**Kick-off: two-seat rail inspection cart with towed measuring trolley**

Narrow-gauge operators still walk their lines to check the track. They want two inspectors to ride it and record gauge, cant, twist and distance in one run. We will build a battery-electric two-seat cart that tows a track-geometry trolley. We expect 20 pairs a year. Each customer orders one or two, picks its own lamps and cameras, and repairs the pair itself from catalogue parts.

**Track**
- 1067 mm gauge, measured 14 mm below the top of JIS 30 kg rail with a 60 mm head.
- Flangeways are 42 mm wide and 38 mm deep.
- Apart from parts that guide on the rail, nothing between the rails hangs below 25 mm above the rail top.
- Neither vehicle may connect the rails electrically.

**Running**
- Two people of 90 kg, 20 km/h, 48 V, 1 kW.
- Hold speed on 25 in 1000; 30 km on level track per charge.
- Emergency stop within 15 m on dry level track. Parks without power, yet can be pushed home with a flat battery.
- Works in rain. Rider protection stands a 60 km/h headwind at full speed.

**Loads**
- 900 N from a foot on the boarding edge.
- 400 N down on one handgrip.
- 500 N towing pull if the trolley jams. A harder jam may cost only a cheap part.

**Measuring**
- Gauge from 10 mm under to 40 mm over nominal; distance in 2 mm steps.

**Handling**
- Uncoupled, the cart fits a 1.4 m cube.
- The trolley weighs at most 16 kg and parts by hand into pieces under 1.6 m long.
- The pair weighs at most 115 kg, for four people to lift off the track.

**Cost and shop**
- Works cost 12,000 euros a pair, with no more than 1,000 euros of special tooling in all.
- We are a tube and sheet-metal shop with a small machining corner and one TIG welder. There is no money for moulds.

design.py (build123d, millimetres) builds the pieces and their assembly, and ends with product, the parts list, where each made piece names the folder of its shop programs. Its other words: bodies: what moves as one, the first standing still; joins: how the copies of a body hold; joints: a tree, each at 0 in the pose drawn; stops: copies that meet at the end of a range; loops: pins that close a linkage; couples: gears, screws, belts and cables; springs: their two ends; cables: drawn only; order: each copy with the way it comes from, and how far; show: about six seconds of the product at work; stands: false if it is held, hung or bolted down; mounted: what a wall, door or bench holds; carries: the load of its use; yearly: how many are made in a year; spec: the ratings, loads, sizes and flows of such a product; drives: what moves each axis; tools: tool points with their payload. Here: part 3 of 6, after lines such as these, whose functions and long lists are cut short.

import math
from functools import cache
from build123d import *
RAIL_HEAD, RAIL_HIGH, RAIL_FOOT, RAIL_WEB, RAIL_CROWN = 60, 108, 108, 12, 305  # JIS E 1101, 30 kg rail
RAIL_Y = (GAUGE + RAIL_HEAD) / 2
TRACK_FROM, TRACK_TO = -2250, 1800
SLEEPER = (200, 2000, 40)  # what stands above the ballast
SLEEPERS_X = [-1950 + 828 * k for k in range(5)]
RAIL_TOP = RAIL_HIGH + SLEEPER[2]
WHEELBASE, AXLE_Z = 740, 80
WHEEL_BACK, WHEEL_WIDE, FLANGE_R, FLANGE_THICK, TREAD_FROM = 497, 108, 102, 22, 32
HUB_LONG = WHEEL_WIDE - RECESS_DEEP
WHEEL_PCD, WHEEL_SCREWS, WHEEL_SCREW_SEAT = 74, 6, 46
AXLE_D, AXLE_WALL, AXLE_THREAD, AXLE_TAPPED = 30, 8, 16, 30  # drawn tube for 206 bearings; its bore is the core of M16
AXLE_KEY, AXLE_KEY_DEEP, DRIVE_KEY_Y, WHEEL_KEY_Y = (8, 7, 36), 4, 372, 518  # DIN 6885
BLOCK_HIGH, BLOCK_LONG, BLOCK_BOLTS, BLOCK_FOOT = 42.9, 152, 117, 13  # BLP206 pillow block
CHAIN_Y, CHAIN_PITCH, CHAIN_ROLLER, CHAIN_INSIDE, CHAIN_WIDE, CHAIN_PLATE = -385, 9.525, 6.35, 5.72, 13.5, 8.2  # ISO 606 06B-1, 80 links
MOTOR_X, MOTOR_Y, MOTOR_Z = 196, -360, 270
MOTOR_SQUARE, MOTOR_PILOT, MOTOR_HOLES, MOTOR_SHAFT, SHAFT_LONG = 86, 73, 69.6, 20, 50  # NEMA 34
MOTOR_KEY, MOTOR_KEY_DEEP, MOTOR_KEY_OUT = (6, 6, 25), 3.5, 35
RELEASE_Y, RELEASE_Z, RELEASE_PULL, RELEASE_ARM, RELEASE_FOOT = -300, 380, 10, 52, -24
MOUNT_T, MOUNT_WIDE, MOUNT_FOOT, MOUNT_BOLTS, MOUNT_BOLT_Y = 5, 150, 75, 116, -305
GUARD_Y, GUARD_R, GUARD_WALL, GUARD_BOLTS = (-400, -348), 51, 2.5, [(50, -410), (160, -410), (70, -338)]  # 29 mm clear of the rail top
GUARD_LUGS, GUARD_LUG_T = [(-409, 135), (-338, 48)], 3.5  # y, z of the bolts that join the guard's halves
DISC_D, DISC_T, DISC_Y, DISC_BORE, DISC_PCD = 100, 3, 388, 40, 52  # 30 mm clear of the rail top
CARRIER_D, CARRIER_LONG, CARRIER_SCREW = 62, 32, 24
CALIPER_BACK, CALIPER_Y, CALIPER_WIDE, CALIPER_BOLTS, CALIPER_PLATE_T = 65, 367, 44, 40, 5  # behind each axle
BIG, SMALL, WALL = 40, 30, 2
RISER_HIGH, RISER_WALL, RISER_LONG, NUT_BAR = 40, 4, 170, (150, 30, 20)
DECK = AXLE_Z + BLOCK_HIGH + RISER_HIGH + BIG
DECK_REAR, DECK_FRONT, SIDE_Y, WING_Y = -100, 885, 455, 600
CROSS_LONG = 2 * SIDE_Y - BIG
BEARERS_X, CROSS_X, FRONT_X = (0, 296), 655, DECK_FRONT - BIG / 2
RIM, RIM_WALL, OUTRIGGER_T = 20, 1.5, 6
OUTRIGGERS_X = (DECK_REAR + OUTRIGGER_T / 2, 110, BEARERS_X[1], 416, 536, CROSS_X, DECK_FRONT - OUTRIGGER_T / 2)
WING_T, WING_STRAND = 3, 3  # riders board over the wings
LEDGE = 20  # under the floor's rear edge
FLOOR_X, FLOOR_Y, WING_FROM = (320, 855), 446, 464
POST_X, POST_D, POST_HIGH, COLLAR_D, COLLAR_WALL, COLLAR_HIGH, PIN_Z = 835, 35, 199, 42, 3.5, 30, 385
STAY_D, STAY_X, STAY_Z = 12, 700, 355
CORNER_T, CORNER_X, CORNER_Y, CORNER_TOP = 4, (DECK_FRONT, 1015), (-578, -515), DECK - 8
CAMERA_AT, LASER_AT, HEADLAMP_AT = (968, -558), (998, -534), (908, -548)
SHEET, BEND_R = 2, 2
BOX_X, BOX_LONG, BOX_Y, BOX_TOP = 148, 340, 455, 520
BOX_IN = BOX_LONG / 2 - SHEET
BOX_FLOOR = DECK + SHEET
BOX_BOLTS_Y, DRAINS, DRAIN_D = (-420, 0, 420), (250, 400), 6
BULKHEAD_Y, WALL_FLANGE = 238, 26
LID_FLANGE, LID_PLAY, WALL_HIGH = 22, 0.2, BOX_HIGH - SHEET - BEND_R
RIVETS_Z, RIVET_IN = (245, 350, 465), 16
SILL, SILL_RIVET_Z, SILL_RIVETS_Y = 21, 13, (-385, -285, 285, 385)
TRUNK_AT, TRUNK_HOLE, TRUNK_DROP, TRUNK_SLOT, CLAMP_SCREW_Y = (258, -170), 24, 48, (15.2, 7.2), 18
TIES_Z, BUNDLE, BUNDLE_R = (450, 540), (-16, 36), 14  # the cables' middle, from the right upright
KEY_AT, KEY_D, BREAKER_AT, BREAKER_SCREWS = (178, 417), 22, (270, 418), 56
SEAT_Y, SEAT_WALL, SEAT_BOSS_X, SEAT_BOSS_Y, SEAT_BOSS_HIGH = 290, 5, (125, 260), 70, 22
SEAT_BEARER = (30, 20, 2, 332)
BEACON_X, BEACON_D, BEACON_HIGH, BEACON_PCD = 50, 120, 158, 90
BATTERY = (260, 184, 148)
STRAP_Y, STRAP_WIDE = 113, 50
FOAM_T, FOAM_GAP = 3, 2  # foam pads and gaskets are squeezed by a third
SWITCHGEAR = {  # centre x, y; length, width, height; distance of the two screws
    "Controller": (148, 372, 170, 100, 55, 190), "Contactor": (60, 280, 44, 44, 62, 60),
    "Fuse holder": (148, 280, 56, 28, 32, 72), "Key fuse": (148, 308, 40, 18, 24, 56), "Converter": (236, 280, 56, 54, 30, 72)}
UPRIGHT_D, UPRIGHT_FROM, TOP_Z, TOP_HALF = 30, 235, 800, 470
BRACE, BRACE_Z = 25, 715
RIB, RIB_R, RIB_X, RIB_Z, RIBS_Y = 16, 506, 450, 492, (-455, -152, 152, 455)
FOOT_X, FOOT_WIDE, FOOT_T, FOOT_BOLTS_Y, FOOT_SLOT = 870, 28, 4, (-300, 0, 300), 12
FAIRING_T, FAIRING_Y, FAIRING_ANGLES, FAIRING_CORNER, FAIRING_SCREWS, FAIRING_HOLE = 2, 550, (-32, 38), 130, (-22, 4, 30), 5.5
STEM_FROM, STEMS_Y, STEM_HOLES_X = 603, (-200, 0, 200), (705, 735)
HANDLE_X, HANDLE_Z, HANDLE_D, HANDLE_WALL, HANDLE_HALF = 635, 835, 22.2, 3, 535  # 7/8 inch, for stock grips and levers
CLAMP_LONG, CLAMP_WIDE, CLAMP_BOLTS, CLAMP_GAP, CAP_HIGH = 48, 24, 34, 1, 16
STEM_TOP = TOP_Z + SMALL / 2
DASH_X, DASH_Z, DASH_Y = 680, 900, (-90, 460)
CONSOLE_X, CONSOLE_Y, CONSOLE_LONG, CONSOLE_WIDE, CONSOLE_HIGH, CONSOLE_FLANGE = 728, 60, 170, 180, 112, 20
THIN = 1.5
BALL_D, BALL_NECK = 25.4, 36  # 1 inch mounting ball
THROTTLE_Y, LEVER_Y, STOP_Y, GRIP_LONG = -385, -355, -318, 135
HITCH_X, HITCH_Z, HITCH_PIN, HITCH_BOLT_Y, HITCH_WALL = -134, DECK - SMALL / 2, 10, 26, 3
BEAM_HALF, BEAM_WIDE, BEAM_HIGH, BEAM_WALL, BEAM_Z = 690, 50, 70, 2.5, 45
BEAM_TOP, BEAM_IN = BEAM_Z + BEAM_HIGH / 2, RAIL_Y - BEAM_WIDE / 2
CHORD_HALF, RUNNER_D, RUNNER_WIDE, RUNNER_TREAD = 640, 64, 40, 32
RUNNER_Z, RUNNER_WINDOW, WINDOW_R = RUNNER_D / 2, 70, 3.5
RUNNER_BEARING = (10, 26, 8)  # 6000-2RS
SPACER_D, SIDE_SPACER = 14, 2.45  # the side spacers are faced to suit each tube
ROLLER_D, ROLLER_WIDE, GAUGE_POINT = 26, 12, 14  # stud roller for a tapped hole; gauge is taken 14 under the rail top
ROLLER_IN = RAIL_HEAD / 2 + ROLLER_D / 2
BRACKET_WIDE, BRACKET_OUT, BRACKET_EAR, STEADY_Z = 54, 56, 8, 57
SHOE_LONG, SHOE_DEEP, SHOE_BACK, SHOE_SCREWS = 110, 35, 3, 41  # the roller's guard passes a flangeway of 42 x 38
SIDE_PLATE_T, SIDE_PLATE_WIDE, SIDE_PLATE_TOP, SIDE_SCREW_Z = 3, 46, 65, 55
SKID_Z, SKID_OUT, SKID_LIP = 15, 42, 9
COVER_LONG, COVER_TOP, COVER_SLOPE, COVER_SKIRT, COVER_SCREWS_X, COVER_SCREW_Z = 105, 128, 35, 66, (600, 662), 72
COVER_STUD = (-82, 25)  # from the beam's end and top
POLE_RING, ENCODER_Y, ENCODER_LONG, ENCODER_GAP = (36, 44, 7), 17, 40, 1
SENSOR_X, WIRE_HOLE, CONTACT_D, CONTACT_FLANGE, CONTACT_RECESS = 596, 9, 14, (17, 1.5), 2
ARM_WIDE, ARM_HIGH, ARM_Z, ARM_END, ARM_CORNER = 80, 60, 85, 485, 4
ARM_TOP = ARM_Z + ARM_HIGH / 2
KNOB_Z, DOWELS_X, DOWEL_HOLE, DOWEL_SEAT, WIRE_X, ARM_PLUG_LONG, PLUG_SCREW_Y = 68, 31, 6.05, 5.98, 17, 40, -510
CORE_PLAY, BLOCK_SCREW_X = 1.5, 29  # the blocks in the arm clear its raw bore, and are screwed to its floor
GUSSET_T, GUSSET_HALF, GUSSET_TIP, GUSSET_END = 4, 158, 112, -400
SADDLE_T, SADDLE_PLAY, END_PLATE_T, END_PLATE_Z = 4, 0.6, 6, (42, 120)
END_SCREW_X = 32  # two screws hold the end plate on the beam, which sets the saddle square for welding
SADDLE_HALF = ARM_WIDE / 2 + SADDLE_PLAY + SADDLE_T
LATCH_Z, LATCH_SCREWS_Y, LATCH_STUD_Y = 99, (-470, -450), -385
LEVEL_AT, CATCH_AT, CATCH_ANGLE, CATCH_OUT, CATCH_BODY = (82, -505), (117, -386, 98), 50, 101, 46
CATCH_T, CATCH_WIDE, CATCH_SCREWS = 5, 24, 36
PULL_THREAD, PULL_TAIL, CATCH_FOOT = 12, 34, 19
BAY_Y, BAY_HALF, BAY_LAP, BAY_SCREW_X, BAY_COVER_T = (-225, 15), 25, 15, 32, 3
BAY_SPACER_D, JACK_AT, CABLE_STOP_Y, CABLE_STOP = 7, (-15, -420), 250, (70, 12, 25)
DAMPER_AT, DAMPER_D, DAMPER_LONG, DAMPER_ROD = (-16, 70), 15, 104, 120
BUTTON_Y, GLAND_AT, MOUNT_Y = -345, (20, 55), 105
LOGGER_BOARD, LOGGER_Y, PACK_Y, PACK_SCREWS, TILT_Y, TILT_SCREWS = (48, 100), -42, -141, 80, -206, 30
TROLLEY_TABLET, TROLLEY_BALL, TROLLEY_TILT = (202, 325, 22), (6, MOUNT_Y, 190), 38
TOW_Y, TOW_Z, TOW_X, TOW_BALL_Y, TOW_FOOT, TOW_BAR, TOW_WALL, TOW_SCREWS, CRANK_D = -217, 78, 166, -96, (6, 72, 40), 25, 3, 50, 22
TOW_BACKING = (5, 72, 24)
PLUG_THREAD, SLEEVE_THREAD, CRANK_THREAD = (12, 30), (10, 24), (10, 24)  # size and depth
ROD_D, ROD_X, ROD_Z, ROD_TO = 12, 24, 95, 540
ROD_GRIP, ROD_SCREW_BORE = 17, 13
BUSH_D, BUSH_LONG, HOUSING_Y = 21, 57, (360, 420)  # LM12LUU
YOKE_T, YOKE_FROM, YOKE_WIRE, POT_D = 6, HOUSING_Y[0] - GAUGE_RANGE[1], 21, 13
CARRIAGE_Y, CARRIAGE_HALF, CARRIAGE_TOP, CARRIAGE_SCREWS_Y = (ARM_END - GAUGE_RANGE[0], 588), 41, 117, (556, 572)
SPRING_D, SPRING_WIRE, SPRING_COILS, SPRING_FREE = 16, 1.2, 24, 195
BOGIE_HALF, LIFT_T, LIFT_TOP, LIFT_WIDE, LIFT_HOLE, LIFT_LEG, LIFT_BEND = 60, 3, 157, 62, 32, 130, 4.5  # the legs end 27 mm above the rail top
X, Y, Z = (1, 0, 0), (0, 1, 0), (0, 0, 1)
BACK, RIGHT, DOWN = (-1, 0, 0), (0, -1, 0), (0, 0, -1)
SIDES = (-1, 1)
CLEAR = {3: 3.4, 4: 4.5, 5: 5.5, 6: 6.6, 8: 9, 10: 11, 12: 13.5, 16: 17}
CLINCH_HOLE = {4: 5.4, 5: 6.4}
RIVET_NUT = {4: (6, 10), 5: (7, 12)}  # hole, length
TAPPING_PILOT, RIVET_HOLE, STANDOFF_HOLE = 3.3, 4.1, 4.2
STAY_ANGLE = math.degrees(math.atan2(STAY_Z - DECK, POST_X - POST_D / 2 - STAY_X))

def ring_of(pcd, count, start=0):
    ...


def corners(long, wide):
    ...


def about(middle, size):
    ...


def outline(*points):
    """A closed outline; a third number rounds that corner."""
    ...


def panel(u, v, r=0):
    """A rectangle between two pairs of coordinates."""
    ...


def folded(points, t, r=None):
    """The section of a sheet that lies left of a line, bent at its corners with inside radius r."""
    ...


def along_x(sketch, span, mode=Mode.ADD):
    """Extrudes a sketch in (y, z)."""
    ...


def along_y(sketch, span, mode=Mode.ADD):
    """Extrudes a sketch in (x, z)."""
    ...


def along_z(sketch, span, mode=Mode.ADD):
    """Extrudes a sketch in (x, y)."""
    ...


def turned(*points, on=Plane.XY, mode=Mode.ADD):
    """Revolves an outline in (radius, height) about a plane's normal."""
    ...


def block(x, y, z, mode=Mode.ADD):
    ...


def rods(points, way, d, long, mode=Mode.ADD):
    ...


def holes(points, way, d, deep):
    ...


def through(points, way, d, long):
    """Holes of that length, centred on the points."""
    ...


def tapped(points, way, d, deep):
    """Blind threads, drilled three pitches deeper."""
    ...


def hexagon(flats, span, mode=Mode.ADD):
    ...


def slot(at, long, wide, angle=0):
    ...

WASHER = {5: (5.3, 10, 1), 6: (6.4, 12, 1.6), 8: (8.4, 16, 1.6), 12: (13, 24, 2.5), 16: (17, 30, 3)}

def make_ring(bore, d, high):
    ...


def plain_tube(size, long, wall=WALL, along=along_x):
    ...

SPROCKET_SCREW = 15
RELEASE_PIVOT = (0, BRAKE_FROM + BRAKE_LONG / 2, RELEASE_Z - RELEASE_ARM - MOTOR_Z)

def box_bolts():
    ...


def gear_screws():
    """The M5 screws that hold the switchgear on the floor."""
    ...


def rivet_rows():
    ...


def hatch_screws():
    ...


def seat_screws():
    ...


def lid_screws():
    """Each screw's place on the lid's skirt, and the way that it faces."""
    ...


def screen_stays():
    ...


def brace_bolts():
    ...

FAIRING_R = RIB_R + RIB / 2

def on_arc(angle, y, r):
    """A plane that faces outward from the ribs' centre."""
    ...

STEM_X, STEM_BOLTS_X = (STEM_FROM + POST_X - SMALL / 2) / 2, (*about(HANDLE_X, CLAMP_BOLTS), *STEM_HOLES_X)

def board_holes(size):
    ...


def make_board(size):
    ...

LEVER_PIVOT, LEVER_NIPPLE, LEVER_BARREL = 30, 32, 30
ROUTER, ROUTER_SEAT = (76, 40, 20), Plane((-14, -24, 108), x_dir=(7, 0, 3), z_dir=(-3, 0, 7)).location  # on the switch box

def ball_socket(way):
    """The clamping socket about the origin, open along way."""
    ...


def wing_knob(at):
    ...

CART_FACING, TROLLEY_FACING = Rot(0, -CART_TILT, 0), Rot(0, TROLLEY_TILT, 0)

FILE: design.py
def make_runner():
    """A running wheel along z, with a seat for the odometer's pole ring."""
    _, seat, deep = RUNNER_BEARING
    r, hub, half, bore, tread = RUNNER_D / 2, POLE_RING[0] / 2 - 0.02, RUNNER_WIDE / 2, seat / 2 - 0.005, RUNNER_TREAD - RUNNER_WIDE / 2
    with BuildPart() as wheel:
        turned((bore + 0.4, -half), (r - 1, -half), (r, 1 - half), (r, tread - 1), (r - 1, tread), (hub, tread), (hub, half - 0.5), (hub - 0.5, half),
               (bore + 0.4, half), (bore, half - 0.4), (bore, half - deep), (11, half - deep), (11, deep - half), (bore, deep - half), (bore, 0.4 - half))
    return wheel.part


PIN_SHANK, PIN_THREAD, PIN_HEAD, PIN_FLATS, PIN_FLAT_Z = SIDE_PLATE_T + BEAM_WIDE + 2, 14, (18, 5), 14, 1.5
PIN_RECESS = 5  # in the roller bracket, for the pin's shoulder and the thread's run-out


def make_runner_pin():
    """Its head bears on z = 0; two flats take a spanner."""
    r, head, high, tip = RUNNER_BEARING[0] / 2 - 0.01, PIN_HEAD[0] / 2, PIN_HEAD[1], -PIN_SHANK - PIN_THREAD
    with BuildPart() as pin:
        turned((0, tip), (3, tip), (4, tip + 1), (4, -PIN_SHANK), (r - 0.5, -PIN_SHANK), (r, 0.5 - PIN_SHANK), (r, 0), (head, 0), (head, high - 1), (head - 1, high), (0, high))
        for s in SIDES:
            block((s * PIN_FLATS / 2, s * head), (-head, head), (PIN_FLAT_Z, high), Mode.SUBTRACT)
    return pin.part


def make_wheel_spacer():
    return make_ring(RUNNER_BEARING[0] + 0.2, SPACER_D, RUNNER_WIDE - 2 * RUNNER_BEARING[2])


def make_side_spacer():
    return make_ring(RUNNER_BEARING[0] + 0.2, SPACER_D, SIDE_SPACER)


ROLLER_TOP = ROLLER_WIDE / 2 - GAUGE_POINT + 1
SHOE_Y = (RAIL_HEAD / 2 + SHOE_BACK, BRACKET_OUT)
SHOE_BOLTS, SHOE_SEAT = [(x, sum(SHOE_Y) / 2) for x in about(0, SHOE_SCREWS)], ROLLER_TOP - 20


def make_roller_bracket():
    """It stands on the beam's inner face, and is the nut of the wheel's pin. Heights are from the rail top."""
    face, toe = BEAM_WIDE / 2, SHOE_Y[0]
    with BuildPart() as bracket:
        along_x(outline((face, 6), (toe, 6, 6.5), (toe, ROLLER_TOP), (BRACKET_OUT, ROLLER_TOP, 2), (BRACKET_OUT, STEADY_Z - 11, 6), (face + BRACKET_EAR, STEADY_Z - 11, 6.5), (face + BRACKET_EAR, SIDE_PLATE_TOP, 2), (face, SIDE_PLATE_TOP)), about(0, BRACKET_WIDE))
        holes([(0, face, RUNNER_Z)], Y, RUNNER_BEARING[0] + 0.2, PIN_RECESS)
        tapped([(0, face + PIN_RECESS, RUNNER_Z)], Y, 8, PIN_THREAD)
        tapped([(0, ROLLER_IN, ROLLER_TOP)], Z, 10, 22)
        tapped([(*p, ROLLER_TOP) for p in SHOE_BOLTS], Z, 5, 12)
        holes([(0, face, STEADY_Z)], Y, DOWEL_SEAT, BRACKET_EAR)
    return bracket.part


def make_roller_guard():
    """A boat-shaped shoe round the roller. It stays behind the rail when a wheel hops, and steers the roller through a frog."""
    (near, far), tip, waist = SHOE_Y, SHOE_LONG / 2, BRACKET_WIDE / 2
    half = [(waist, near, 20), (tip, far - 9, 3), (tip, far - 3, 2), (waist, far, 20)]
    with BuildPart() as shoe:
        along_z(outline(*half, *[(-x, *rest) for x, *rest in half[::-1]]), (-SHOE_DEEP, ROLLER_TOP))
        along_y(outline((-tip, ROLLER_TOP), (-tip, -20), (-waist, -SHOE_DEEP, 20), (waist, -SHOE_DEEP, 20), (tip, -20), (tip, ROLLER_TOP)), SHOE_Y, Mode.INTERSECT)
        block(about(0, ROLLER_D + 2), SHOE_Y, (ROLLER_TOP - ROLLER_WIDE - 3, ROLLER_TOP), Mode.SUBTRACT)
        holes([(*p, ROLLER_TOP) for p in SHOE_BOLTS], DOWN, CLEAR[5], SHOE_DEEP)
        holes([(*p, SHOE_SEAT) for p in SHOE_BOLTS], DOWN, 10, SHOE_DEEP)
    return shoe.part


def make_roller_stud():
    with BuildPart() as stud:
        turned((0, -ROLLER_WIDE - 2), (8, -ROLLER_WIDE - 2), (8, -ROLLER_WIDE - 1.05), (6, -ROLLER_WIDE - 1.05), (6, -0.95), (8, -0.95), (8, 0), (5, 0), (5, 18), (0, 18))
        hexagon(4, (-ROLLER_WIDE - 2, -ROLLER_WIDE + 2), Mode.SUBTRACT)
    return stud.part


def make_roller_ring():
    return make_ring(12.06, ROLLER_D, ROLLER_WIDE)


def make_side_plate():
    """On the beam's outer face, which is y = 0. Its foot is a stand off the track, and stays above the rail top to pass crossings."""
    with BuildPart() as plate:
        along_x(folded([(-SKID_OUT - SKID_LIP, SKID_Z - SKID_LIP), (-SKID_OUT, SKID_Z), (0, SKID_Z), (0, SIDE_PLATE_TOP)], SIDE_PLATE_T), about(0, SIDE_PLATE_WIDE))
        holes([(0, 0, RUNNER_Z)], RIGHT, RUNNER_BEARING[0] + 0.3, SIDE_PLATE_T)
        holes([(0, 0, SIDE_SCREW_Z)], RIGHT, CLEAR[4], SIDE_PLATE_T)
    return plate.part


def make_end_cover():
    """x is measured from the beam's end, z from its top."""
    half, top, skirt, relief = BEAM_WIDE / 2 + THIN, COVER_TOP - BEAM_TOP, COVER_SKIRT - BEAM_TOP, 2 * THIN
    knee = COVER_SLOPE + THIN * 2 * math.tan(math.atan2(top - 2, COVER_SLOPE) / 2)
    with BuildPart() as cover:
        along_x(folded([(half, skirt), (half, top), (-half, top), (-half, skirt)], THIN), (relief - COVER_LONG, -knee))
        for s in SIDES:
            along_y(outline((-knee, skirt), (0, skirt), (0, 2), (-knee + 3, top - 2 * relief), (-knee, top - 2 * relief)), sorted((s * half, s * (half - THIN))))
        along_y(folded([(0, 2), (-COVER_SLOPE, top), (-COVER_LONG, top), (-COVER_LONG, 0.5)], THIN), (relief - half, half - relief))
        through([(x - BEAM_HALF, 0, COVER_SCREW_Z - BEAM_TOP) for x in COVER_SCREWS_X], Y, CLEAR[4], 2 * half)
        holes([(COVER_STUD[0], half, COVER_STUD[1])], RIGHT, TAPPING_PILOT, THIN)
    return cover.part


def make_bumper():
    with BuildPart() as bumper:
        turned((0, 0), (20, 0), (19, 16, 5), (0, 16))
    return bumper.part


ENCODER_Z = RUNNER_Z + POLE_RING[1] / 2 + ENCODER_GAP


def make_encoder():
    """It reads the pole ring on the rear wheel: 128 counts a turn, 1.6 mm each, 3500 a second at 20 km/h."""
    with BuildPart() as head:
        rods([(0, 0, 0)], Z, 8, ENCODER_LONG)
    return head.part


def make_beam_socket():
    """Five flat contacts, which face the arm. It is bonded in, which seals it; its flange stands on z = 0."""
    with BuildPart() as socket:
        rods([(0, 0, 0)], Z, *CONTACT_FLANGE)
        rods([(0, 0, 0)], DOWN, CONTACT_D - 0.2, 12)
    return socket.part


def make_arm_contact():
    """Five sprung pins, pressed in as the tommy screw draws the arm home. Nothing else crosses the joint."""
    with BuildPart() as contact:
        rods([(0, 0, 0)], DOWN, CONTACT_D - 0.2, 14)
        rods([(*p, 0) for p in ring_of(8, 5)], Z, 1.5, CONTACT_RECESS - CONTACT_FLANGE[1])
    return contact.part


def make_rail_sensor():
    with BuildPart() as sensor:
        rods([(0, 0, 0)], Z, 12, 88)
    return sensor.part


def make_gusset():
    """y is measured from the beam's middle."""
    out, tip, fork = -BEAM_WIDE / 2 + 3, GUSSET_END + RAIL_Y, ARM_WIDE / 2 + SADDLE_PLAY
    half = [(GUSSET_HALF, out, 2), (GUSSET_HALF, BEAM_WIDE / 2, 8), (GUSSET_TIP, tip, 8), (fork, tip), (fork, BEAM_WIDE / 2 - 1)]
    with BuildPart() as gusset:
        along_z(outline(*half, *[(-x, *rest) for x, *rest in half[::-1]]), (0, GUSSET_T))
        along_z(panel((-104, -54), (50, 105), 6), (0, GUSSET_T), Mode.SUBTRACT)
    return gusset.part


SADDLE_TOP = ARM_TOP + SADDLE_PLAY + SADDLE_T


def make_saddle():
    foot = BEAM_TOP + GUSSET_T - SADDLE_TOP
    with BuildPart() as saddle:
        along_y(folded([(SADDLE_HALF, foot), (SADDLE_HALF, 0), (-SADDLE_HALF, 0), (-SADDLE_HALF, foot)], SADDLE_T), (-BEAM_WIDE / 2, GUSSET_END + RAIL_Y))
        through([(0, y + RAIL_Y, LATCH_Z - SADDLE_TOP) for y in LATCH_SCREWS_Y], X, 4, 2 * SADDLE_HALF)
    return saddle.part


def make_end_plate():
    with BuildPart() as plate:
        along_y(panel(about(0, 2 * SADDLE_HALF + 2), [z - KNOB_Z for z in END_PLATE_Z], 4), (-END_PLATE_T, 0))
        holes([(0, 0, 0)], RIGHT, CLEAR[10], END_PLATE_T)
        holes([(s * END_SCREW_X, 0, 0) for s in SIDES], RIGHT, CLEAR[4], END_PLATE_T)
    return plate.part


KNOB_STUD = 75


def make_clamp_knob():
    with BuildPart() as knob:
        turned((0, -KNOB_STUD), (5, -KNOB_STUD), (5, 0), (21, 0), (21, 5), (9, 8), (9, 26, 2), (0, 26))
        rods([(-38, 0, 18)], X, 7, 76)
    return knob.part


def make_latch():
    """A closed toggle latch; x runs from between its screws to its wire loop."""
    stud = LATCH_STUD_Y - sum(LATCH_SCREWS_Y) / 2
    with BuildPart() as latch:
        along_z(panel((-18, 42), (-10, 10), 3), (0, 2))
        along_y(outline((15, 2), (42, 2), (42, 11, 4), (15, 8)), (-10, 10))
        along_z(slot(((stud + 5 + 30) / 2, 0), stud + 5 - 30, 10), (2, 4.5))
        along_z(slot(((stud + 2.5 + 44) / 2, 0), stud + 2.5 - 44, 5.02), (0, 5), Mode.SUBTRACT)
        holes([(y - sum(LATCH_SCREWS_Y) / 2, 0, 0) for y in LATCH_SCREWS_Y], Z, CLEAR[4], 2)
    return latch.part


def make_latch_keeper():
    with BuildPart() as keeper:
        turned((0, -10), (2.5, -10), (2.5, 10, 1), (0, 10))
        hexagon(9, (0, SADDLE_HALF - ARM_WIDE / 2))
    return keeper.part


def make_level():
    with BuildPart() as level:
        turned((0, 0), (23, 0), (23, 12, 2), (16, 12), (15, 11), (0, 13))
    return level.part


CATCH_SEAT = Pos(CATCH_AT[0], 0, CATCH_AT[2] - ARM_TOP) * Rot(0, 90 - CATCH_ANGLE, 0)  # on its bracket's underside; z points to the knob
CATCH_FEET = [(x, CATCH_AT[1]) for x in about(0, CATCH_SCREWS)]


def make_catch_bracket():
    """It lies on the arm, so that the catch and its cable come away with the slide."""
    tip, knee = (CATCH_SEAT * Pos(13, 0, 0)).position, CATCH_AT[0] - (ARM_TOP - CATCH_AT[2]) * math.tan(math.radians(CATCH_ANGLE))
    with BuildPart() as bracket:
        along_y(folded([(-CATCH_SCREWS / 2 - 12, 0), (knee, 0), (tip.X, tip.Z)], CATCH_T, 1.5 * CATCH_T), about(0, CATCH_WIDE))
        holes([(x, 0, 0) for x, _ in CATCH_FEET], Z, CLEAR[5], CATCH_T)
        holes([CATCH_SEAT.position], Plane(CATCH_SEAT).z_dir, PULL_THREAD + 0.3, CATCH_T)
    return bracket.part


CABLE_PORT = (CATCH_AT[1], 66)  # y, z of the catch's cable in the arm's front wall
PACK_FEET = [(0, PACK_Y + s * PACK_SCREWS / 2) for s in SIDES]
TILT_FEET = [(s * TILT_SCREWS / 2, TILT_Y) for s in SIDES]
BAY_SCREWS = [(s * BAY_SCREW_X, y) for s in SIDES for y in (BAY_Y[0] + 5, sum(BAY_Y) / 2, BAY_Y[1] - 5)]
MOUNT_SCREWS = [(0, MOUNT_Y + s * 24) for s in SIDES]
BLOCK_SCREWS = [(s * BLOCK_SCREW_X, y) for y in (PLUG_SCREW_Y, CABLE_STOP_Y, sum(HOUSING_Y) / 2) for s in SIDES]


def make_arm():
    """y is measured from the track's middle."""
    top, side = ARM_HIGH / 2, ARM_WIDE / 2
    with BuildPart() as arm:
        along_y(panel(about(0, ARM_WIDE), about(0, ARM_HIGH), ARM_CORNER), (-BEAM_IN, ARM_END))
        along_y(panel(about(0, ARM_WIDE - 2 * BEAM_WALL), about(0, ARM_HIGH - 2 * BEAM_WALL), ARM_CORNER - BEAM_WALL), (-BEAM_IN, ARM_END), Mode.SUBTRACT)
        along_z(panel((-BAY_HALF, BAY_HALF), BAY_Y, WINDOW_R), (top - BEAM_WALL, top), Mode.SUBTRACT)
        for points, d in ((BAY_SCREWS, RIVET_NUT[4][0]), (MOUNT_SCREWS + CATCH_FEET, RIVET_NUT[5][0]), ([GLAND_AT], 12.2), ([(0, BUTTON_Y)], 16)):
            holes([(*p, top) for p in points], DOWN, d, BEAM_WALL)
        for points, d in ((PACK_FEET + TILT_FEET, CLINCH_HOLE[4]), (BLOCK_SCREWS, CLEAR[5]), ([JACK_AT], 8), ([(x, y + LOGGER_Y) for x, y in board_holes(LOGGER_BOARD)], STANDOFF_HOLE)):
            holes([(*p, -top) for p in points], Z, d, BEAM_WALL)
        holes([(side, TOW_Y + s * TOW_SCREWS / 2, TOW_Z - ARM_Z) for s in SIDES], BACK, CLEAR[6], BEAM_WALL)
        holes([(side, CABLE_PORT[0], CABLE_PORT[1] - ARM_Z)], BACK, WIRE_HOLE, BEAM_WALL)
        through([(0, LATCH_STUD_Y, LATCH_Z - ARM_Z)], X, RIVET_NUT[5][0], ARM_WIDE)
    return arm.part


def arm_core(long):
    """A block that slides into the arm; it stands from y = 0, and two screws from below hold it."""
    along_y(panel(about(0, ARM_WIDE - 2 * BEAM_WALL - CORE_PLAY), (BEAM_WALL - ARM_HIGH / 2, ARM_HIGH / 2 - BEAM_WALL - CORE_PLAY), 3), (0, long))


def make_arm_plug():
    low = KNOB_Z - ARM_Z
    with BuildPart() as plug:
        arm_core(ARM_PLUG_LONG)
        holes([(0, 0, low)], Y, 10, ARM_PLUG_LONG)
        holes([(WIRE_X, 0, low)], Y, WIRE_HOLE, ARM_PLUG_LONG)
        holes([(WIRE_X, 0, low)], Y, CONTACT_D, CONTACT_RECESS + 15)
        holes([(WIRE_X, 0, low)], Y, CONTACT_FLANGE[0] + 1, CONTACT_RECESS)
        holes([(s * DOWELS_X, 0, low) for s in SIDES], Y, DOWEL_SEAT, 12)
        holes([(s * DOWELS_X, 0, low) for s in SIDES], Y, 5.8, 14)
        holes([(s * 18, 0, 10) for s in SIDES], Y, 25, ARM_PLUG_LONG)
        tapped([(s * BLOCK_SCREW_X, PLUG_SCREW_Y + BEAM_IN, BEAM_WALL - ARM_HIGH / 2) for s in SIDES], Z, 5, 11)
    return plug.part


def make_slide_housing():
    long, axis = HOUSING_Y[1] - HOUSING_Y[0], ROD_Z - ARM_Z
    with BuildPart() as housing:
        arm_core(long)
        holes([(s * ROD_X, long, axis) for s in SIDES], RIGHT, BUSH_D - 0.01, BUSH_LONG)
        holes([(s * ROD_X, long, axis) for s in SIDES], RIGHT, BUSH_D - 0.2, BUSH_LONG + 1)  # its floor stops a bush that the spring has pushed along
        holes([(s * ROD_X, 0, axis) for s in SIDES], Y, ROD_D + 3, long)
        holes([(0, 0, axis)], Y, POT_D + 0.05, long)
        holes([(0, 0, -13)], Y, 20, long)  # room for the wire's end fitting
        tapped([(s * BLOCK_SCREW_X, long / 2, BEAM_WALL - ARM_HIGH / 2) for s in SIDES], Z, 5, 11)
        holes([(0, long / 2, axis)], Z, 5, ARM_HIGH)
    return housing.part


def make_guide_rod():
    long = ROD_TO - YOKE_FROM
    with BuildPart() as rod:
        rods([(0, 0, 0)], Z, ROD_D - 0.02, long)
        chamfer(rod.edges().filter_by(GeomType.CIRCLE), 0.5)
        holes([(0, 0, 0), (0, 0, long - 15)], Z, 6, 15)
    return rod.part


def make_gauge_spring():
    return make_ring(SPRING_D - 2 * SPRING_WIRE, SPRING_D, CARRIAGE_Y[0] - HOUSING_Y[1])

def make_yoke():
    with BuildPart() as yoke:
        along_y(outline((-33, 13, 8), (-33, -14, 8), (-22, -33, 5), (22, -33, 5), (33, -14, 8), (33, 13, 8)), (-YOKE_T, 0))
        holes([(s * ROD_X, 0, 0) for s in SIDES], RIGHT, CLEAR[6], YOKE_T)
        holes([(0, 0, -1)], RIGHT, POT_D + 3, YOKE_T)
        holes([(0, 0, -YOKE_WIRE), (DAMPER_AT[0], 0, DAMPER_AT[1] - ROD_Z)], RIGHT, 4, YOKE_T)
    return yoke.part


WIRE_Z = ROD_Z - YOKE_WIRE  # the catch's wire


def make_cable_stop():
    """It stands across the arm's floor, and holds the damper. The sheath of the catch's cable ends in it, and the wire runs on to the yoke."""
    (wide, thick, high), floor = CABLE_STOP, ARM_Z - ARM_HIGH / 2 + BEAM_WALL
    with BuildPart() as stop:
        block(about(0, wide), about(0, thick), (0, high))
        tapped([(s * BLOCK_SCREW_X, 0, 0) for s in SIDES], Z, 5, 11)
        through([(DAMPER_AT[0], 0, DAMPER_AT[1] - floor)], Y, 12, thick)
        holes([(0, -thick / 2, WIRE_Z - floor)], Y, 4.5, thick / 2)
        through([(0, 0, WIRE_Z - floor)], Y, 2, thick)
    return stop.part


def make_damper():
    """It lets the slide in freely and out at 50 mm/s, so the springs cannot throw a hopping roller over the rail. Its nose stands on z = 0."""
    nose = CABLE_STOP[1]
    with BuildPart() as damper:
        turned((0, -DAMPER_LONG), (DAMPER_D / 2, -DAMPER_LONG, 1), (DAMPER_D / 2, 0), (6, 0), (6, nose), (2.03, nose), (2.03, 8 - DAMPER_LONG), (0, 8 - DAMPER_LONG))
    return damper.part


POT_LONG, POT_ROD = 135, 190


def make_potentiometer():
    with BuildPart() as pot:
        rods([(0, 0, 0)], DOWN, POT_D, POT_LONG)
        holes([(0, 0, 0)], DOWN, 4.06, POT_LONG - 8)
    return pot.part


def make_carriage():
    """An acetal block, which insulates the far bogie; about the rods' height, from its inner face."""
    long, seat = CARRIAGE_Y[1] - CARRIAGE_Y[0], ROD_TO - CARRIAGE_Y[0]
    ends = [(s * ROD_X, 0, 0) for s in SIDES]
    with BuildPart() as carriage:
        along_z(panel((-CARRIAGE_HALF, CARRIAGE_HALF), (0, long), 2), (BEAM_TOP - ROD_Z, CARRIAGE_TOP - ROD_Z))
        holes(ends, Y, ROD_D, seat)
        holes(ends, Y, CLEAR[6], long)
        holes([(x, seat + ROD_GRIP, 0) for x, *_ in ends], Y, ROD_SCREW_BORE, long)
        tapped([(0, 0, 0)], Y, 4, 12)
        through([(0, y - CARRIAGE_Y[0], 0) for y in CARRIAGE_SCREWS_Y], Z, CLEAR[5], 60)
    return carriage.part


def make_slide_cover():
    """It rides over the arm's end; y is measured from the carriage's inner face, z from its top."""
    half, skirt = CARRIAGE_HALF + 2.5, BEAM_TOP + 4 - CARRIAGE_TOP
    with BuildPart() as cover:
        along_y(folded([(half, skirt), (half, THIN), (-half, THIN), (-half, skirt)], THIN), (-80, CARRIAGE_Y[1] - CARRIAGE_Y[0]))
        holes([(0, y - CARRIAGE_Y[0], 0) for y in CARRIAGE_SCREWS_Y], Z, CLEAR[5], THIN)
    return cover.part


def make_lift_handle():
    """Its legs close the ends of the bogie's tube."""
    half, foot = BOGIE_HALF + LIFT_T, -LIFT_LEG
    with BuildPart() as handle:
        along_y(folded([(half, foot), (half, 0), (-half, 0), (-half, foot)], LIFT_T, LIFT_BEND), about(0, LIFT_WIDE))
        holes([(0, 0, 0)], DOWN, LIFT_HOLE, LIFT_T)
    return handle.part


def bay_plate(t, hole):
    along_z(panel((-BAY_SCREW_X - 6, BAY_SCREW_X + 6), (BAY_Y[0] - BAY_LAP, BAY_Y[1] + BAY_LAP), 4), (0, t))
    holes([(*p, 0) for p in BAY_SCREWS], Z, hole, t)


def make_bay_cover():
    """Plastic, to let the radio through."""
    with BuildPart() as cover:
        bay_plate(BAY_COVER_T, CLEAR[4])
    return cover.part


def make_bay_gasket():
    """Closed-cell EPDM. Spacers at the screws limit its squeeze. It keeps rain off the board; the arm itself drains, and is not sealed."""
    with BuildPart() as gasket:
        bay_plate(FOAM_T, BAY_SPACER_D + 0.4)
        along_z(panel((-BAY_HALF, BAY_HALF), BAY_Y, WINDOW_R), (0, FOAM_T), Mode.SUBTRACT)
    return gasket.part


def make_logger_board():
    return make_board(LOGGER_BOARD)


def make_logger_pack():
    with BuildPart() as pack:
        along_y(panel((-20, 20), (0, 22), 5), (-34.5, 34.5))
        along_z(slot((0, 0), PACK_SCREWS + 10, 14, 90), (0, 3))
        holes([(0, s * PACK_SCREWS / 2, 0) for s in SIDES], Z, CLEAR[4], 3)
    return pack.part


def make_inclinometer():
    with BuildPart() as sensor:
        along_z(panel((-10, 10), (-15, 15), 2), (0, 20))
        along_z(slot((0, 0), TILT_SCREWS + 10, 14), (0, 3))
        holes([(s * TILT_SCREWS / 2, 0, 0) for s in SIDES], Z, CLEAR[4], 3)
    return sensor.part


def make_charge_jack():
    with BuildPart() as jack:
        turned((0, -13), (3.25, -13), (3.25, -8), (4, -8), (4, 0), (5, 0), (5, 2), (0, 2))
        holes([(0, 0, 2)], DOWN, 5.6, 10)
    return jack.part


def make_power_button():
    with BuildPart() as button:
        turned((0, -22), (8, -22), (8, 0), (19, 0), (17, 4), (11, 4), (11, 2), (7, 2), (7, 4), (0, 4))
    return button.part


def make_trolley_mount():
    """From its ball to a foot on the arm."""
    foot, way = Vector(0, MOUNT_Y, ARM_TOP) - Vector(TROLLEY_BALL), Plane(TROLLEY_FACING).z_dir
    elbow, heel = way * -26, foot + Vector(0, 0, 9)
    with BuildPart() as mount:
        ball_socket(way)
        rods([heel], elbow - heel, 24, (elbow - heel).length)
        rods([foot], Z, 30, 14)
        along_z(slot((foot.X, 0), 62, 28, 90), (foot.Z, foot.Z + 5))
        wing_knob(tuple((heel + elbow) / 2 + Vector(0, 0, 8)))
        Sphere(BALL_D / 2 + 0.02, mode=Mode.SUBTRACT)
        holes([foot + Vector(0, y - MOUNT_Y, 0) for _, y in MOUNT_SCREWS], Z, CLEAR[5], 5)
    return mount.part


def make_tow_foot():
    t, wide, high = TOW_FOOT
    with BuildPart() as foot:
        along_x(panel(about(0, wide), about(0, high), 4), (0, t))
        holes([(0, s * TOW_SCREWS / 2, 0) for s in SIDES], X, CLEAR[6], t)
    return foot.part


def make_tow_backing():
    """It is the screws' nut, and spreads their pull over the arm's thin wall."""
    t, wide, high = TOW_BACKING
    with BuildPart() as plate:
        along_x(panel(about(0, wide), about(0, high), 4), (-t, 0))
        holes([(0, s * TOW_SCREWS / 2, 0) for s in SIDES], BACK, 6, t)
    return plate.part


TOW_BAR_X = (ARM_WIDE / 2 + TOW_FOOT[0], TOW_X + TOW_BAR / 2 + 3)
CRANK_LONG = TOW_BALL_Y - 7 - TOW_Y - TOW_BAR / 2


def make_tow_bar():
    return plain_tube(TOW_BAR, TOW_BAR_X[1] - TOW_BAR_X[0], TOW_WALL)


def make_tow_crank():
    r = CRANK_D / 2
    with BuildPart() as crank:
        turned((0, 0), (r - 1, 0), (r, 1), (r, CRANK_LONG - 9), (7, CRANK_LONG - 5), (7, CRANK_LONG), (0, CRANK_LONG))
        tapped([(0, 0, CRANK_LONG)], DOWN, *CRANK_THREAD)
    return crank.part


# ================================================================ where every copy stands, and on which body
PLACES = {}
FLIP = Rot(180, 0, 0)
TURN = Rot(0, 0, 180)


def fit(body, name, *places):
    PLACES.setdefault(name, []).extend((body, place) for place in places)


def aim(at, way, x=None):
    return Plane(at, x_dir=x, z_dir=way).location


def up(z):
    return Pos(0, 0, z)


def bolted(name, head, grip, washers=0):
    """A bolt whose head bears at a place, and its nut on the far side of the grip."""
    fit("cart", f"{name} bolt", head * up(washers))
    fit("cart", f"{name} nut", head * up(-grip - washers) * FLIP)
    if washers:
        fit("cart", f"{name} washer", head, head * up(-grip) * FLIP)


fit("track", "Sleeper", *[Pos(x, 0, SLEEPER[2] / 2 - RAIL_TOP) for x in SLEEPERS_X])
fit("track", "Rail", *[Pos((TRACK_FROM + TRACK_TO) / 2, s * RAIL_Y, 0) for s in SIDES])

# deck
DECK_X, BIG_Z, SMALL_Z, RIM_Z = (DECK_REAR + DECK_FRONT) / 2, DECK - BIG / 2, DECK - SMALL / 2, DECK - RIM / 2
AXLES = {"rear axle": 0, "front axle": WHEELBASE}
fit("cart", "Side rail", *[Pos(DECK_X, s * SIDE_Y, BIG_Z) for s in SIDES])
fit("cart", "Front member", Pos(FRONT_X, 0, BIG_Z))
fit("cart", "Rear member", Pos(DECK_REAR + SMALL / 2, 0, SMALL_Z))
fit("cart", "Box bearer", *[Pos(x, 0, SMALL_Z) for x in BEARERS_X])
fit("cart", "Cross member", Pos(CROSS_X, 0, SMALL_Z))
fit("cart", "Floor ledge", *[Pos(BEARERS_X[1] + (SMALL + LEDGE) / 2, s * (CROSS_LONG + SMALL) / 4, DECK - LEDGE / 2) for s in SIDES])
fit("cart", "Long spine", Pos((BEARERS_X[1] + CROSS_X) / 2, 0, SMALL_Z))
fit("cart", "Short spine", Pos((CROSS_X + SMALL / 2 + FRONT_X - BIG / 2) / 2, 0, SMALL_Z))
fit("cart", "Motor bearer", Pos(BOX_X, MOUNT_BOLT_Y, SMALL_Z))
fit("cart", "Short sleeve", *[Pos(x, y, DECK - SMALL) for x in BEARERS_X for y in BOX_BOLTS_Y], *[Pos(x, MOUNT_BOLT_Y, DECK - SMALL) for x in about(MOTOR_X, MOUNT_BOLTS)],
    *[aim((DECK_REAR, s * HITCH_BOLT_Y, HITCH_Z), X) for s in SIDES])
fit("cart", "Long sleeve", *[Pos(FOOT_X, y, DECK - BIG) for y in FOOT_BOLTS_Y])
fit("cart", "Riser", *[Pos(x, s * SIDE_Y, DECK - BIG - RISER_HIGH / 2) for s in SIDES for x in AXLES.values()])
fit("cart", "Nut bar", *[Pos(x, s * SIDE_Y, DECK - BIG - RISER_HIGH + RISER_WALL) for s in SIDES for x in AXLES.values()])
fit("cart", "Outrigger", *[Pos(x, s * (SIDE_Y + BIG / 2), DECK) * turn for s, turn in zip(SIDES, (TURN, up(0))) for x in OUTRIGGERS_X])
fit("cart", "Wing rim", *[Pos(DECK_X, s * (WING_Y - RIM / 2), RIM_Z) for s in SIDES])
fit("cart", "Floor mesh", Pos(FLOOR_X[0], 0, DECK))
fit("cart", "Wing mesh", Pos(0, -WING_FROM, DECK + WING_T) * FLIP, Pos(0, WING_FROM, DECK))
fit("cart", "Post", *[Pos(POST_X, s * SIDE_Y, DECK) for s in SIDES])
fit("cart", "Post collar", *[Pos(POST_X, s * SIDE_Y, PIN_Z) for s in SIDES])
fit("cart", "Post stay", *[Pos(STAY_X, s * SIDE_Y, DECK) * Rot(0, 90 - STAY_ANGLE, 0) for s in SIDES])
CALIPERS = {name: Pos(x - CALIPER_BACK, CALIPER_Y, AXLE_Z) for name, x in zip(("rear pad", "front pad"), AXLES.values())}
CALIPER_OF = dict(zip(CALIPERS, ("rear caliper", "front caliper")))
fit("cart", "Caliper plate", *CALIPERS.values())
fit("cart", "Corner plate", Pos(sum(CORNER_X) / 2, sum(CORNER_Y) / 2, CORNER_TOP - CORNER_T))
fit("cart", "Large plug", *[aim((x, s * SIDE_Y, BIG_Z), way, Y) for s in SIDES for x, way in ((DECK_REAR, BACK), (DECK_FRONT, X))])
fit("cart", "Riser plug", *[aim((x + t * RISER_LONG / 2, s * SIDE_Y, DECK - BIG - RISER_HIGH / 2), (t, 0, 0), Y) for s in SIDES for x in AXLES.values() for t in SIDES])
fit("cart", "Rim plug", *[aim((x, s * (WING_Y - RIM / 2), RIM_Z), way, Y) for s in SIDES for x, way in ((DECK_REAR, BACK), (DECK_FRONT, X))])
fit("cart", "Reflector", *[aim((DECK_REAR, s * (CROSS_LONG / 2 - 32), SMALL_Z), BACK, Y) for s in SIDES])
fit("cart", "Rail camera", Pos(*CAMERA_AT, CORNER_TOP))
fit("cart", "Line laser", Pos(*LASER_AT, CORNER_TOP - CORNER_T))
fit("cart", "Headlamp", Pos(*HEADLAMP_AT, CORNER_TOP - CORNER_T) * FLIP)
fit("cart", "Corner screw", Pos(*LASER_AT, CORNER_TOP), Pos(*HEADLAMP_AT, CORNER_TOP), Pos(*CAMERA_AT, CORNER_TOP - CORNER_T) * FLIP)

# wheelsets
for (axle, x), (pad, caliper) in zip(AXLES.items(), CALIPERS.items()):
    carrier, key_z = aim((x, DISC_Y, AXLE_Z), RIGHT, Z), AXLE_Z + AXLE_D / 2 - AXLE_KEY_DEEP
    fit(axle, "Axle", Pos(x, 0, AXLE_Z))
    fit(axle, "Disc key", Pos(x, DRIVE_KEY_Y, key_z))
    fit(axle, "Disc carrier", carrier)
    fit(axle, "Carrier set screw", carrier * aim((0, AXLE_D / 2 + 12, CARRIER_SCREW), Y))
    fit(axle, "Brake disc", carrier * up(-DISC_T))
    fit(axle, "Disc screw", *[carrier * Pos(*p, -DISC_T) * FLIP for p in ring_of(DISC_PCD, 6, 30)])
    fit("cart", "Caliper bracket", caliper)
    fit(CALIPER_OF[pad], "Caliper", caliper)
    fit(CALIPER_OF[pad], "Fixed pad", caliper)
    fit(pad, "Brake pad", caliper)
    fit("cart", "Caliper screw", *[caliper * aim((0, -CALIPER_PLATE_T, z), RIGHT) for z in about(0, CALIPER_BOLTS)])
    for s in SIDES:
        hub, ring = aim((x, s * WHEEL_BACK, AXLE_Z), (0, s, 0), Z), aim((x, s * SIDE_Y, AXLE_Z), (0, -s, 0), DOWN)
        fit("cart", "Pillow block", Pos(x, s * SIDE_Y, AXLE_Z))
        fit(axle, "Block ring", ring)
        fit(axle, "Ring set screw", ring * aim((AXLE_D / 2 + 5, 0, 16), X))
        fit(axle, "Wheel key", Pos(x, s * WHEEL_KEY_Y, key_z))
        fit(axle, "Wheel hub", hub)
        fit(axle, "Wheel", hub)
        for p in ring_of(WHEEL_PCD, WHEEL_SCREWS, 30):
            fit(axle, "Wheel washer", hub * Pos(*p, WHEEL_SCREW_SEAT))
            fit(axle, "Wheel screw", hub * Pos(*p, WHEEL_SCREW_SEAT + WASHER[6][2]))
        fit(axle, "Axle washer", hub * up(HUB_LONG))
        fit(axle, "Axle bolt", hub * up(HUB_LONG + WASHER[AXLE_THREAD][2]))
        for foot in about(x, BLOCK_BOLTS):
            under = Pos(foot, s * SIDE_Y, AXLE_Z + BLOCK_HIGH - BLOCK_FOOT) * FLIP
            fit("cart", "Block washer", under)
            fit("cart", "Block bolt", under * up(WASHER[12][2]))
SPROCKET_AT, PINION_AT, MOTOR_AT = aim((0, CHAIN_Y, AXLE_Z), Y, Z), aim((MOTOR_X, CHAIN_Y, MOTOR_Z), RIGHT, Z), Pos(MOTOR_X, MOTOR_Y, MOTOR_Z)
fit("rear axle", "Drive key", Pos(0, -DRIVE_KEY_Y, AXLE_Z + AXLE_D / 2 - AXLE_KEY_DEEP))
fit("rear axle", "Axle sprocket", SPROCKET_AT)
fit("rear axle", "Sprocket set screw", SPROCKET_AT * aim((0, AXLE_D / 2 + 10, SPROCKET_SCREW), Y))
fit("cart", "Drive chain", Pos(0, CHAIN_Y, AXLE_Z))
fit("cart", "Chain guard", up(0))
fit("cart", "Guard cap", up(0))
for p in GUARD_BOLTS:
    bolted("Guard", Pos(*p, BOX_FLOOR), SHEET + 5, WASHER[5][2])
for p in GUARD_LUGS:
    bolted("Guard", aim((-GUARD_LUG_T, *p), BACK), 2 * GUARD_LUG_T, WASHER[5][2])
fit("cart", "Motor", MOTOR_AT)
fit("rotor", "Motor rotor", MOTOR_AT)
fit("rotor", "Motor key", MOTOR_AT * Pos(0, -MOTOR_KEY_OUT, MOTOR_SHAFT / 2 - MOTOR_KEY_DEEP))
fit("rotor", "Motor sprocket", PINION_AT)
fit("rotor", "Sprocket set screw", PINION_AT * aim((0, MOTOR_SHAFT / 2 + 10, SPROCKET_SCREW), Y))
fit("release lever", "Release lever", MOTOR_AT * Pos(RELEASE_PIVOT))
RELEASE_AT = aim((BOX_X + BOX_LONG / 2, RELEASE_Y, RELEASE_Z), X)
fit("cart", "Release sleeve", RELEASE_AT)
fit("brake release", "Release knob", RELEASE_AT)
fit("cart", "Release nut", RELEASE_AT * up(-SHEET) * FLIP)
fit("cart", "Motor mount", Pos(MOTOR_X, MOTOR_Y, BOX_FLOOR))
fit("cart", "Motor screw", *[MOTOR_AT * aim((x, -MOUNT_T, z), RIGHT) for x, z in corners(MOTOR_HOLES, MOTOR_HOLES)])
for x in about(MOTOR_X, MOUNT_BOLTS):
    bolted("Mount", Pos(x, MOUNT_BOLT_Y, BOX_FLOOR + MOUNT_T), MOUNT_T + SHEET + SMALL, WASHER[8][2])

# equipment box
BOX_AT, LID_AT = Pos(BOX_X, 0, DECK), Pos(BOX_X, 0, BOX_TOP)
fit("cart", "Box shell", BOX_AT)
fit("cart", "Rear wall", BOX_AT)
fit("cart", "Switch wall", BOX_AT * Pos(0, -BOX_Y, 0))
fit("cart", "End wall", BOX_AT * Pos(0, BOX_Y, 0) * TURN)
fit("cart", "Bulkhead", BOX_AT * Pos(0, -BULKHEAD_Y, 0) * TURN, BOX_AT * Pos(0, BULKHEAD_Y, 0))
fit("cart", "Rivet", *[aim((BOX_X + s * BOX_LONG / 2, y, z), (s, 0, 0)) for s in SIDES for y in rivet_rows() for z in RIVETS_Z])
fit("cart", "Rivet", *[BOX_AT * aim((-BOX_LONG / 2, y, SILL_RIVET_Z), BACK) for y in SILL_RIVETS_Y])
for p in box_bolts():
    bolted("Box", BOX_AT * Pos(*p, SHEET), SHEET + SMALL, WASHER[8][2])
fit("cart", "Floor nut", *[BOX_AT * Pos(*p, 0) * FLIP for p in gear_screws() + [(0, s * STRAP_Y) for s in SIDES]])
fit("cart", "Hatch nut", *[BOX_AT * aim((-BOX_IN, *p), X) for p in hatch_screws()])
fit("cart", "Floor grommet", Pos(*TRUNK_AT, DECK))
fit("cart", "Trunk clamp", Pos(CROSS_X, TRUNK_AT[1], DECK - SMALL))
fit("cart", "Clamp screw", Pos(CROSS_X, TRUNK_AT[1] + CLAMP_SCREW_Y, DECK - SMALL - 3) * FLIP)
fit("cart", "Cable tie", *[Pos(POST_X, -SIDE_Y, z) * Rot(-90, 0, 0) for z in TIES_Z])
for name, (x, y, *_) in SWITCHGEAR.items():
    fit("cart", name, Pos(x, y, BOX_FLOOR))
fit("cart", "Gear screw", *[BOX_AT * Pos(*p, SHEET + 3) for p in gear_screws()])
fit("cart", "Battery tray", BOX_AT * up(SHEET))
fit("cart", "Battery", BOX_AT * up(2 * SHEET))
fit("cart", "Battery strap", BOX_AT * up(2 * SHEET))
fit("cart", "Strap pad", BOX_AT * up(2 * SHEET + BATTERY[2] + FOAM_GAP))
fit("cart", "Strap screw", *[BOX_AT * Pos(0, s * STRAP_Y, 3 * SHEET) for s in SIDES])
fit("cart", "Key switch", aim((KEY_AT[0], -BOX_Y, KEY_AT[1]), RIGHT, X))
fit("cart", "Key nut", aim((KEY_AT[0], SHEET - BOX_Y, KEY_AT[1]), Y))
fit("cart", "Breaker", Pos(BREAKER_AT[0], SHEET - BOX_Y, BREAKER_AT[1]))
fit("cart", "Breaker screw", *[aim((BREAKER_AT[0], -BOX_Y, z), RIGHT) for z in about(BREAKER_AT[1], BREAKER_SCREWS)])
CHARGE_AT = aim((2 * BOX_X - KEY_AT[0], BOX_Y, KEY_AT[1]), Y, X)
fit("cart", "Charge socket", CHARGE_AT)
fit("cart", "Socket nut", CHARGE_AT * up(-SHEET) * FLIP)
HATCH_AT = BOX_AT * Pos(-BOX_LONG / 2, 0, 0)
fit("cart", "Hatch gasket", HATCH_AT)
fit("cart", "Hatch", HATCH_AT * Pos(-FOAM_GAP, 0, 0))
for k, p in enumerate(hatch_screws()):
    fit("cart", "Hatch spacer", HATCH_AT * aim((0, *p), BACK))
    fit("cart", ("Hatch screw", "Hatch knob")[k % 2], HATCH_AT * aim((-FOAM_GAP - THIN, *p), BACK))
fit("cart", "Box lid", LID_AT)
for at, way in lid_screws():
    fit("cart", "Lid screw", LID_AT * aim(at, way))
    fit("cart", "Lid nut", LID_AT * aim(at, way) * up(-2 * SHEET - LID_PLAY) * FLIP)
fit("cart", "Seat", *[Pos(0, s * SEAT_Y, BOX_TOP) for s in SIDES])
fit("cart", "Seat bearer", *[LID_AT * Pos(0, s * SEAT_Y + t * SEAT_BOSS_Y, -SHEET) * FLIP for s in SIDES for t in SIDES])
fit("cart", "Seat screw", *[LID_AT * Pos(*p, -SHEET - SEAT_BEARER[2]) * FLIP for p in seat_screws()])
fit("cart", "Beacon", Pos(BEACON_X, 0, BOX_TOP))
fit("cart", "Beacon screw", *[Pos(BEACON_X + x, y, BOX_TOP - SHEET) * FLIP for x, y in ring_of(BEACON_PCD, 3)])

# front frame
ARC_AT, CONSOLE_AT, STUDS_X = Pos(RIB_X, 0, RIB_Z), Pos(CONSOLE_X, CONSOLE_Y, STEM_TOP - SMALL - SHEET), sum(STEM_HOLES_X) / 2
fit("cart", "Upright", *[Pos(POST_X, s * SIDE_Y, UPRIGHT_FROM) for s in SIDES])
fit("cart", "Top bar", Pos(POST_X, 0, TOP_Z))
fit("cart", "Brace", Pos(POST_X, 0, BRACE_Z))
fit("cart", "Rib", *[ARC_AT * Pos(0, y, 0) * Rot(90, 0, 0) for y in RIBS_Y])
fit("cart", "Foot strip", Pos(FOOT_X, 0, DECK))
fit("cart", "Stem", *[Pos(STEM_X, y, TOP_Z) for y in STEMS_Y])
fit("cart", "Bar sleeve", *[Pos(x, y, STEM_TOP - SMALL) for y in STEMS_Y for x in STEM_BOLTS_X], *[Pos(POST_X, y, STEM_TOP - SMALL) for y in screen_stays()])
fit("cart", "Brace sleeve", *[aim((POST_X + BRACE / 2, y, BRACE_Z), BACK) for y in brace_bolts()])
fit("cart", "Dash post", *[Pos(DASH_X, y, (STEM_TOP + DASH_Z - BIG / 2) / 2) * Rot(0, 90, 0) for y in STEMS_Y[1:]])
fit("cart", "Dash rail", Pos(DASH_X, sum(DASH_Y) / 2, DASH_Z))
fit("cart", "Console lid", CONSOLE_AT)
fit("cart", "Dash plug", *[aim((DASH_X, y, DASH_Z), (0, s, 0), X) for y, s in zip(DASH_Y, SIDES)])
fit("cart", "Small plug", *[aim((POST_X, s * TOP_HALF, TOP_Z), (0, s, 0), X) for s in SIDES], *[aim((STEM_FROM, y, TOP_Z), BACK, Y) for y in STEMS_Y])
for s in SIDES:
    bolted("Post", aim((POST_X, s * (SIDE_Y + COLLAR_D / 2), PIN_Z), (0, s, 0)), COLLAR_D)
for y in FOOT_BOLTS_Y:
    bolted("Foot", Pos(FOOT_X, y, DECK + FOOT_T), FOOT_T + BIG)
fit("cart", "Fairing", ARC_AT)
fit("cart", "Fairing screw", *[ARC_AT * on_arc(a, y, FAIRING_R + FAIRING_T).location for a in FAIRING_SCREWS for y in RIBS_Y])
fit("cart", "Handlebar", aim((HANDLE_X, 0, HANDLE_Z), Y))
for y in STEMS_Y[::2]:
    fit("cart", "Bar riser", Pos(HANDLE_X, y, HANDLE_Z) * Rot(-90, 0, 0))
    fit("cart", "Bar cap", Pos(HANDLE_X, y, HANDLE_Z) * Rot(90, 0, 0))
    for x in about(HANDLE_X, CLAMP_BOLTS):
        fit("cart", "Riser screw", Pos(x, y, STEM_TOP - SMALL) * FLIP)
        fit("cart", "Cap screw", Pos(x, y, HANDLE_Z + CAP_HIGH))
LEVER_AT, BUTTON_AT = (HANDLE_X + LEVER_PIVOT, LEVER_Y, HANDLE_Z), (HANDLE_X, STOP_Y, HANDLE_Z + 27)
fit("cart", "Stop pod", Pos(HANDLE_X, STOP_Y, HANDLE_Z))
fit("stop button", "Stop button", Pos(BUTTON_AT))
fit("cart", "Lever perch", Pos(HANDLE_X, LEVER_Y, HANDLE_Z))
fit("brake lever", "Brake lever", Pos(LEVER_AT))
fit("cart", "Throttle housing", Pos(HANDLE_X, THROTTLE_Y, HANDLE_Z))
fit("throttle", "Twist grip", aim((HANDLE_X, THROTTLE_Y - 11.1, HANDLE_Z), RIGHT))
fit("cart", "Fixed grip", aim((HANDLE_X, HANDLE_HALF - GRIP_LONG, HANDLE_Z), Y))
fit("cart", "Bar end", *[aim((HANDLE_X, s * HANDLE_HALF, HANDLE_Z), (0, s, 0)) for s in SIDES])
fit("cart", "Switch box", Pos(STUDS_X, STEMS_Y[0], STEM_TOP))
fit("cart", "Switch box screw", *[Pos(x, STEMS_Y[0], STEM_TOP - SMALL) * FLIP for x in STEM_HOLES_X])
fit("cart", "Router", Pos(STUDS_X, STEMS_Y[0], STEM_TOP) * ROUTER_SEAT)
fit("cart", "Searchlight", Pos(STUDS_X, 0, STEM_TOP))
fit("cart", "Searchlight screw", *[Pos(x, 0, STEM_TOP - SMALL - SHEET) * FLIP for x in STEM_HOLES_X])
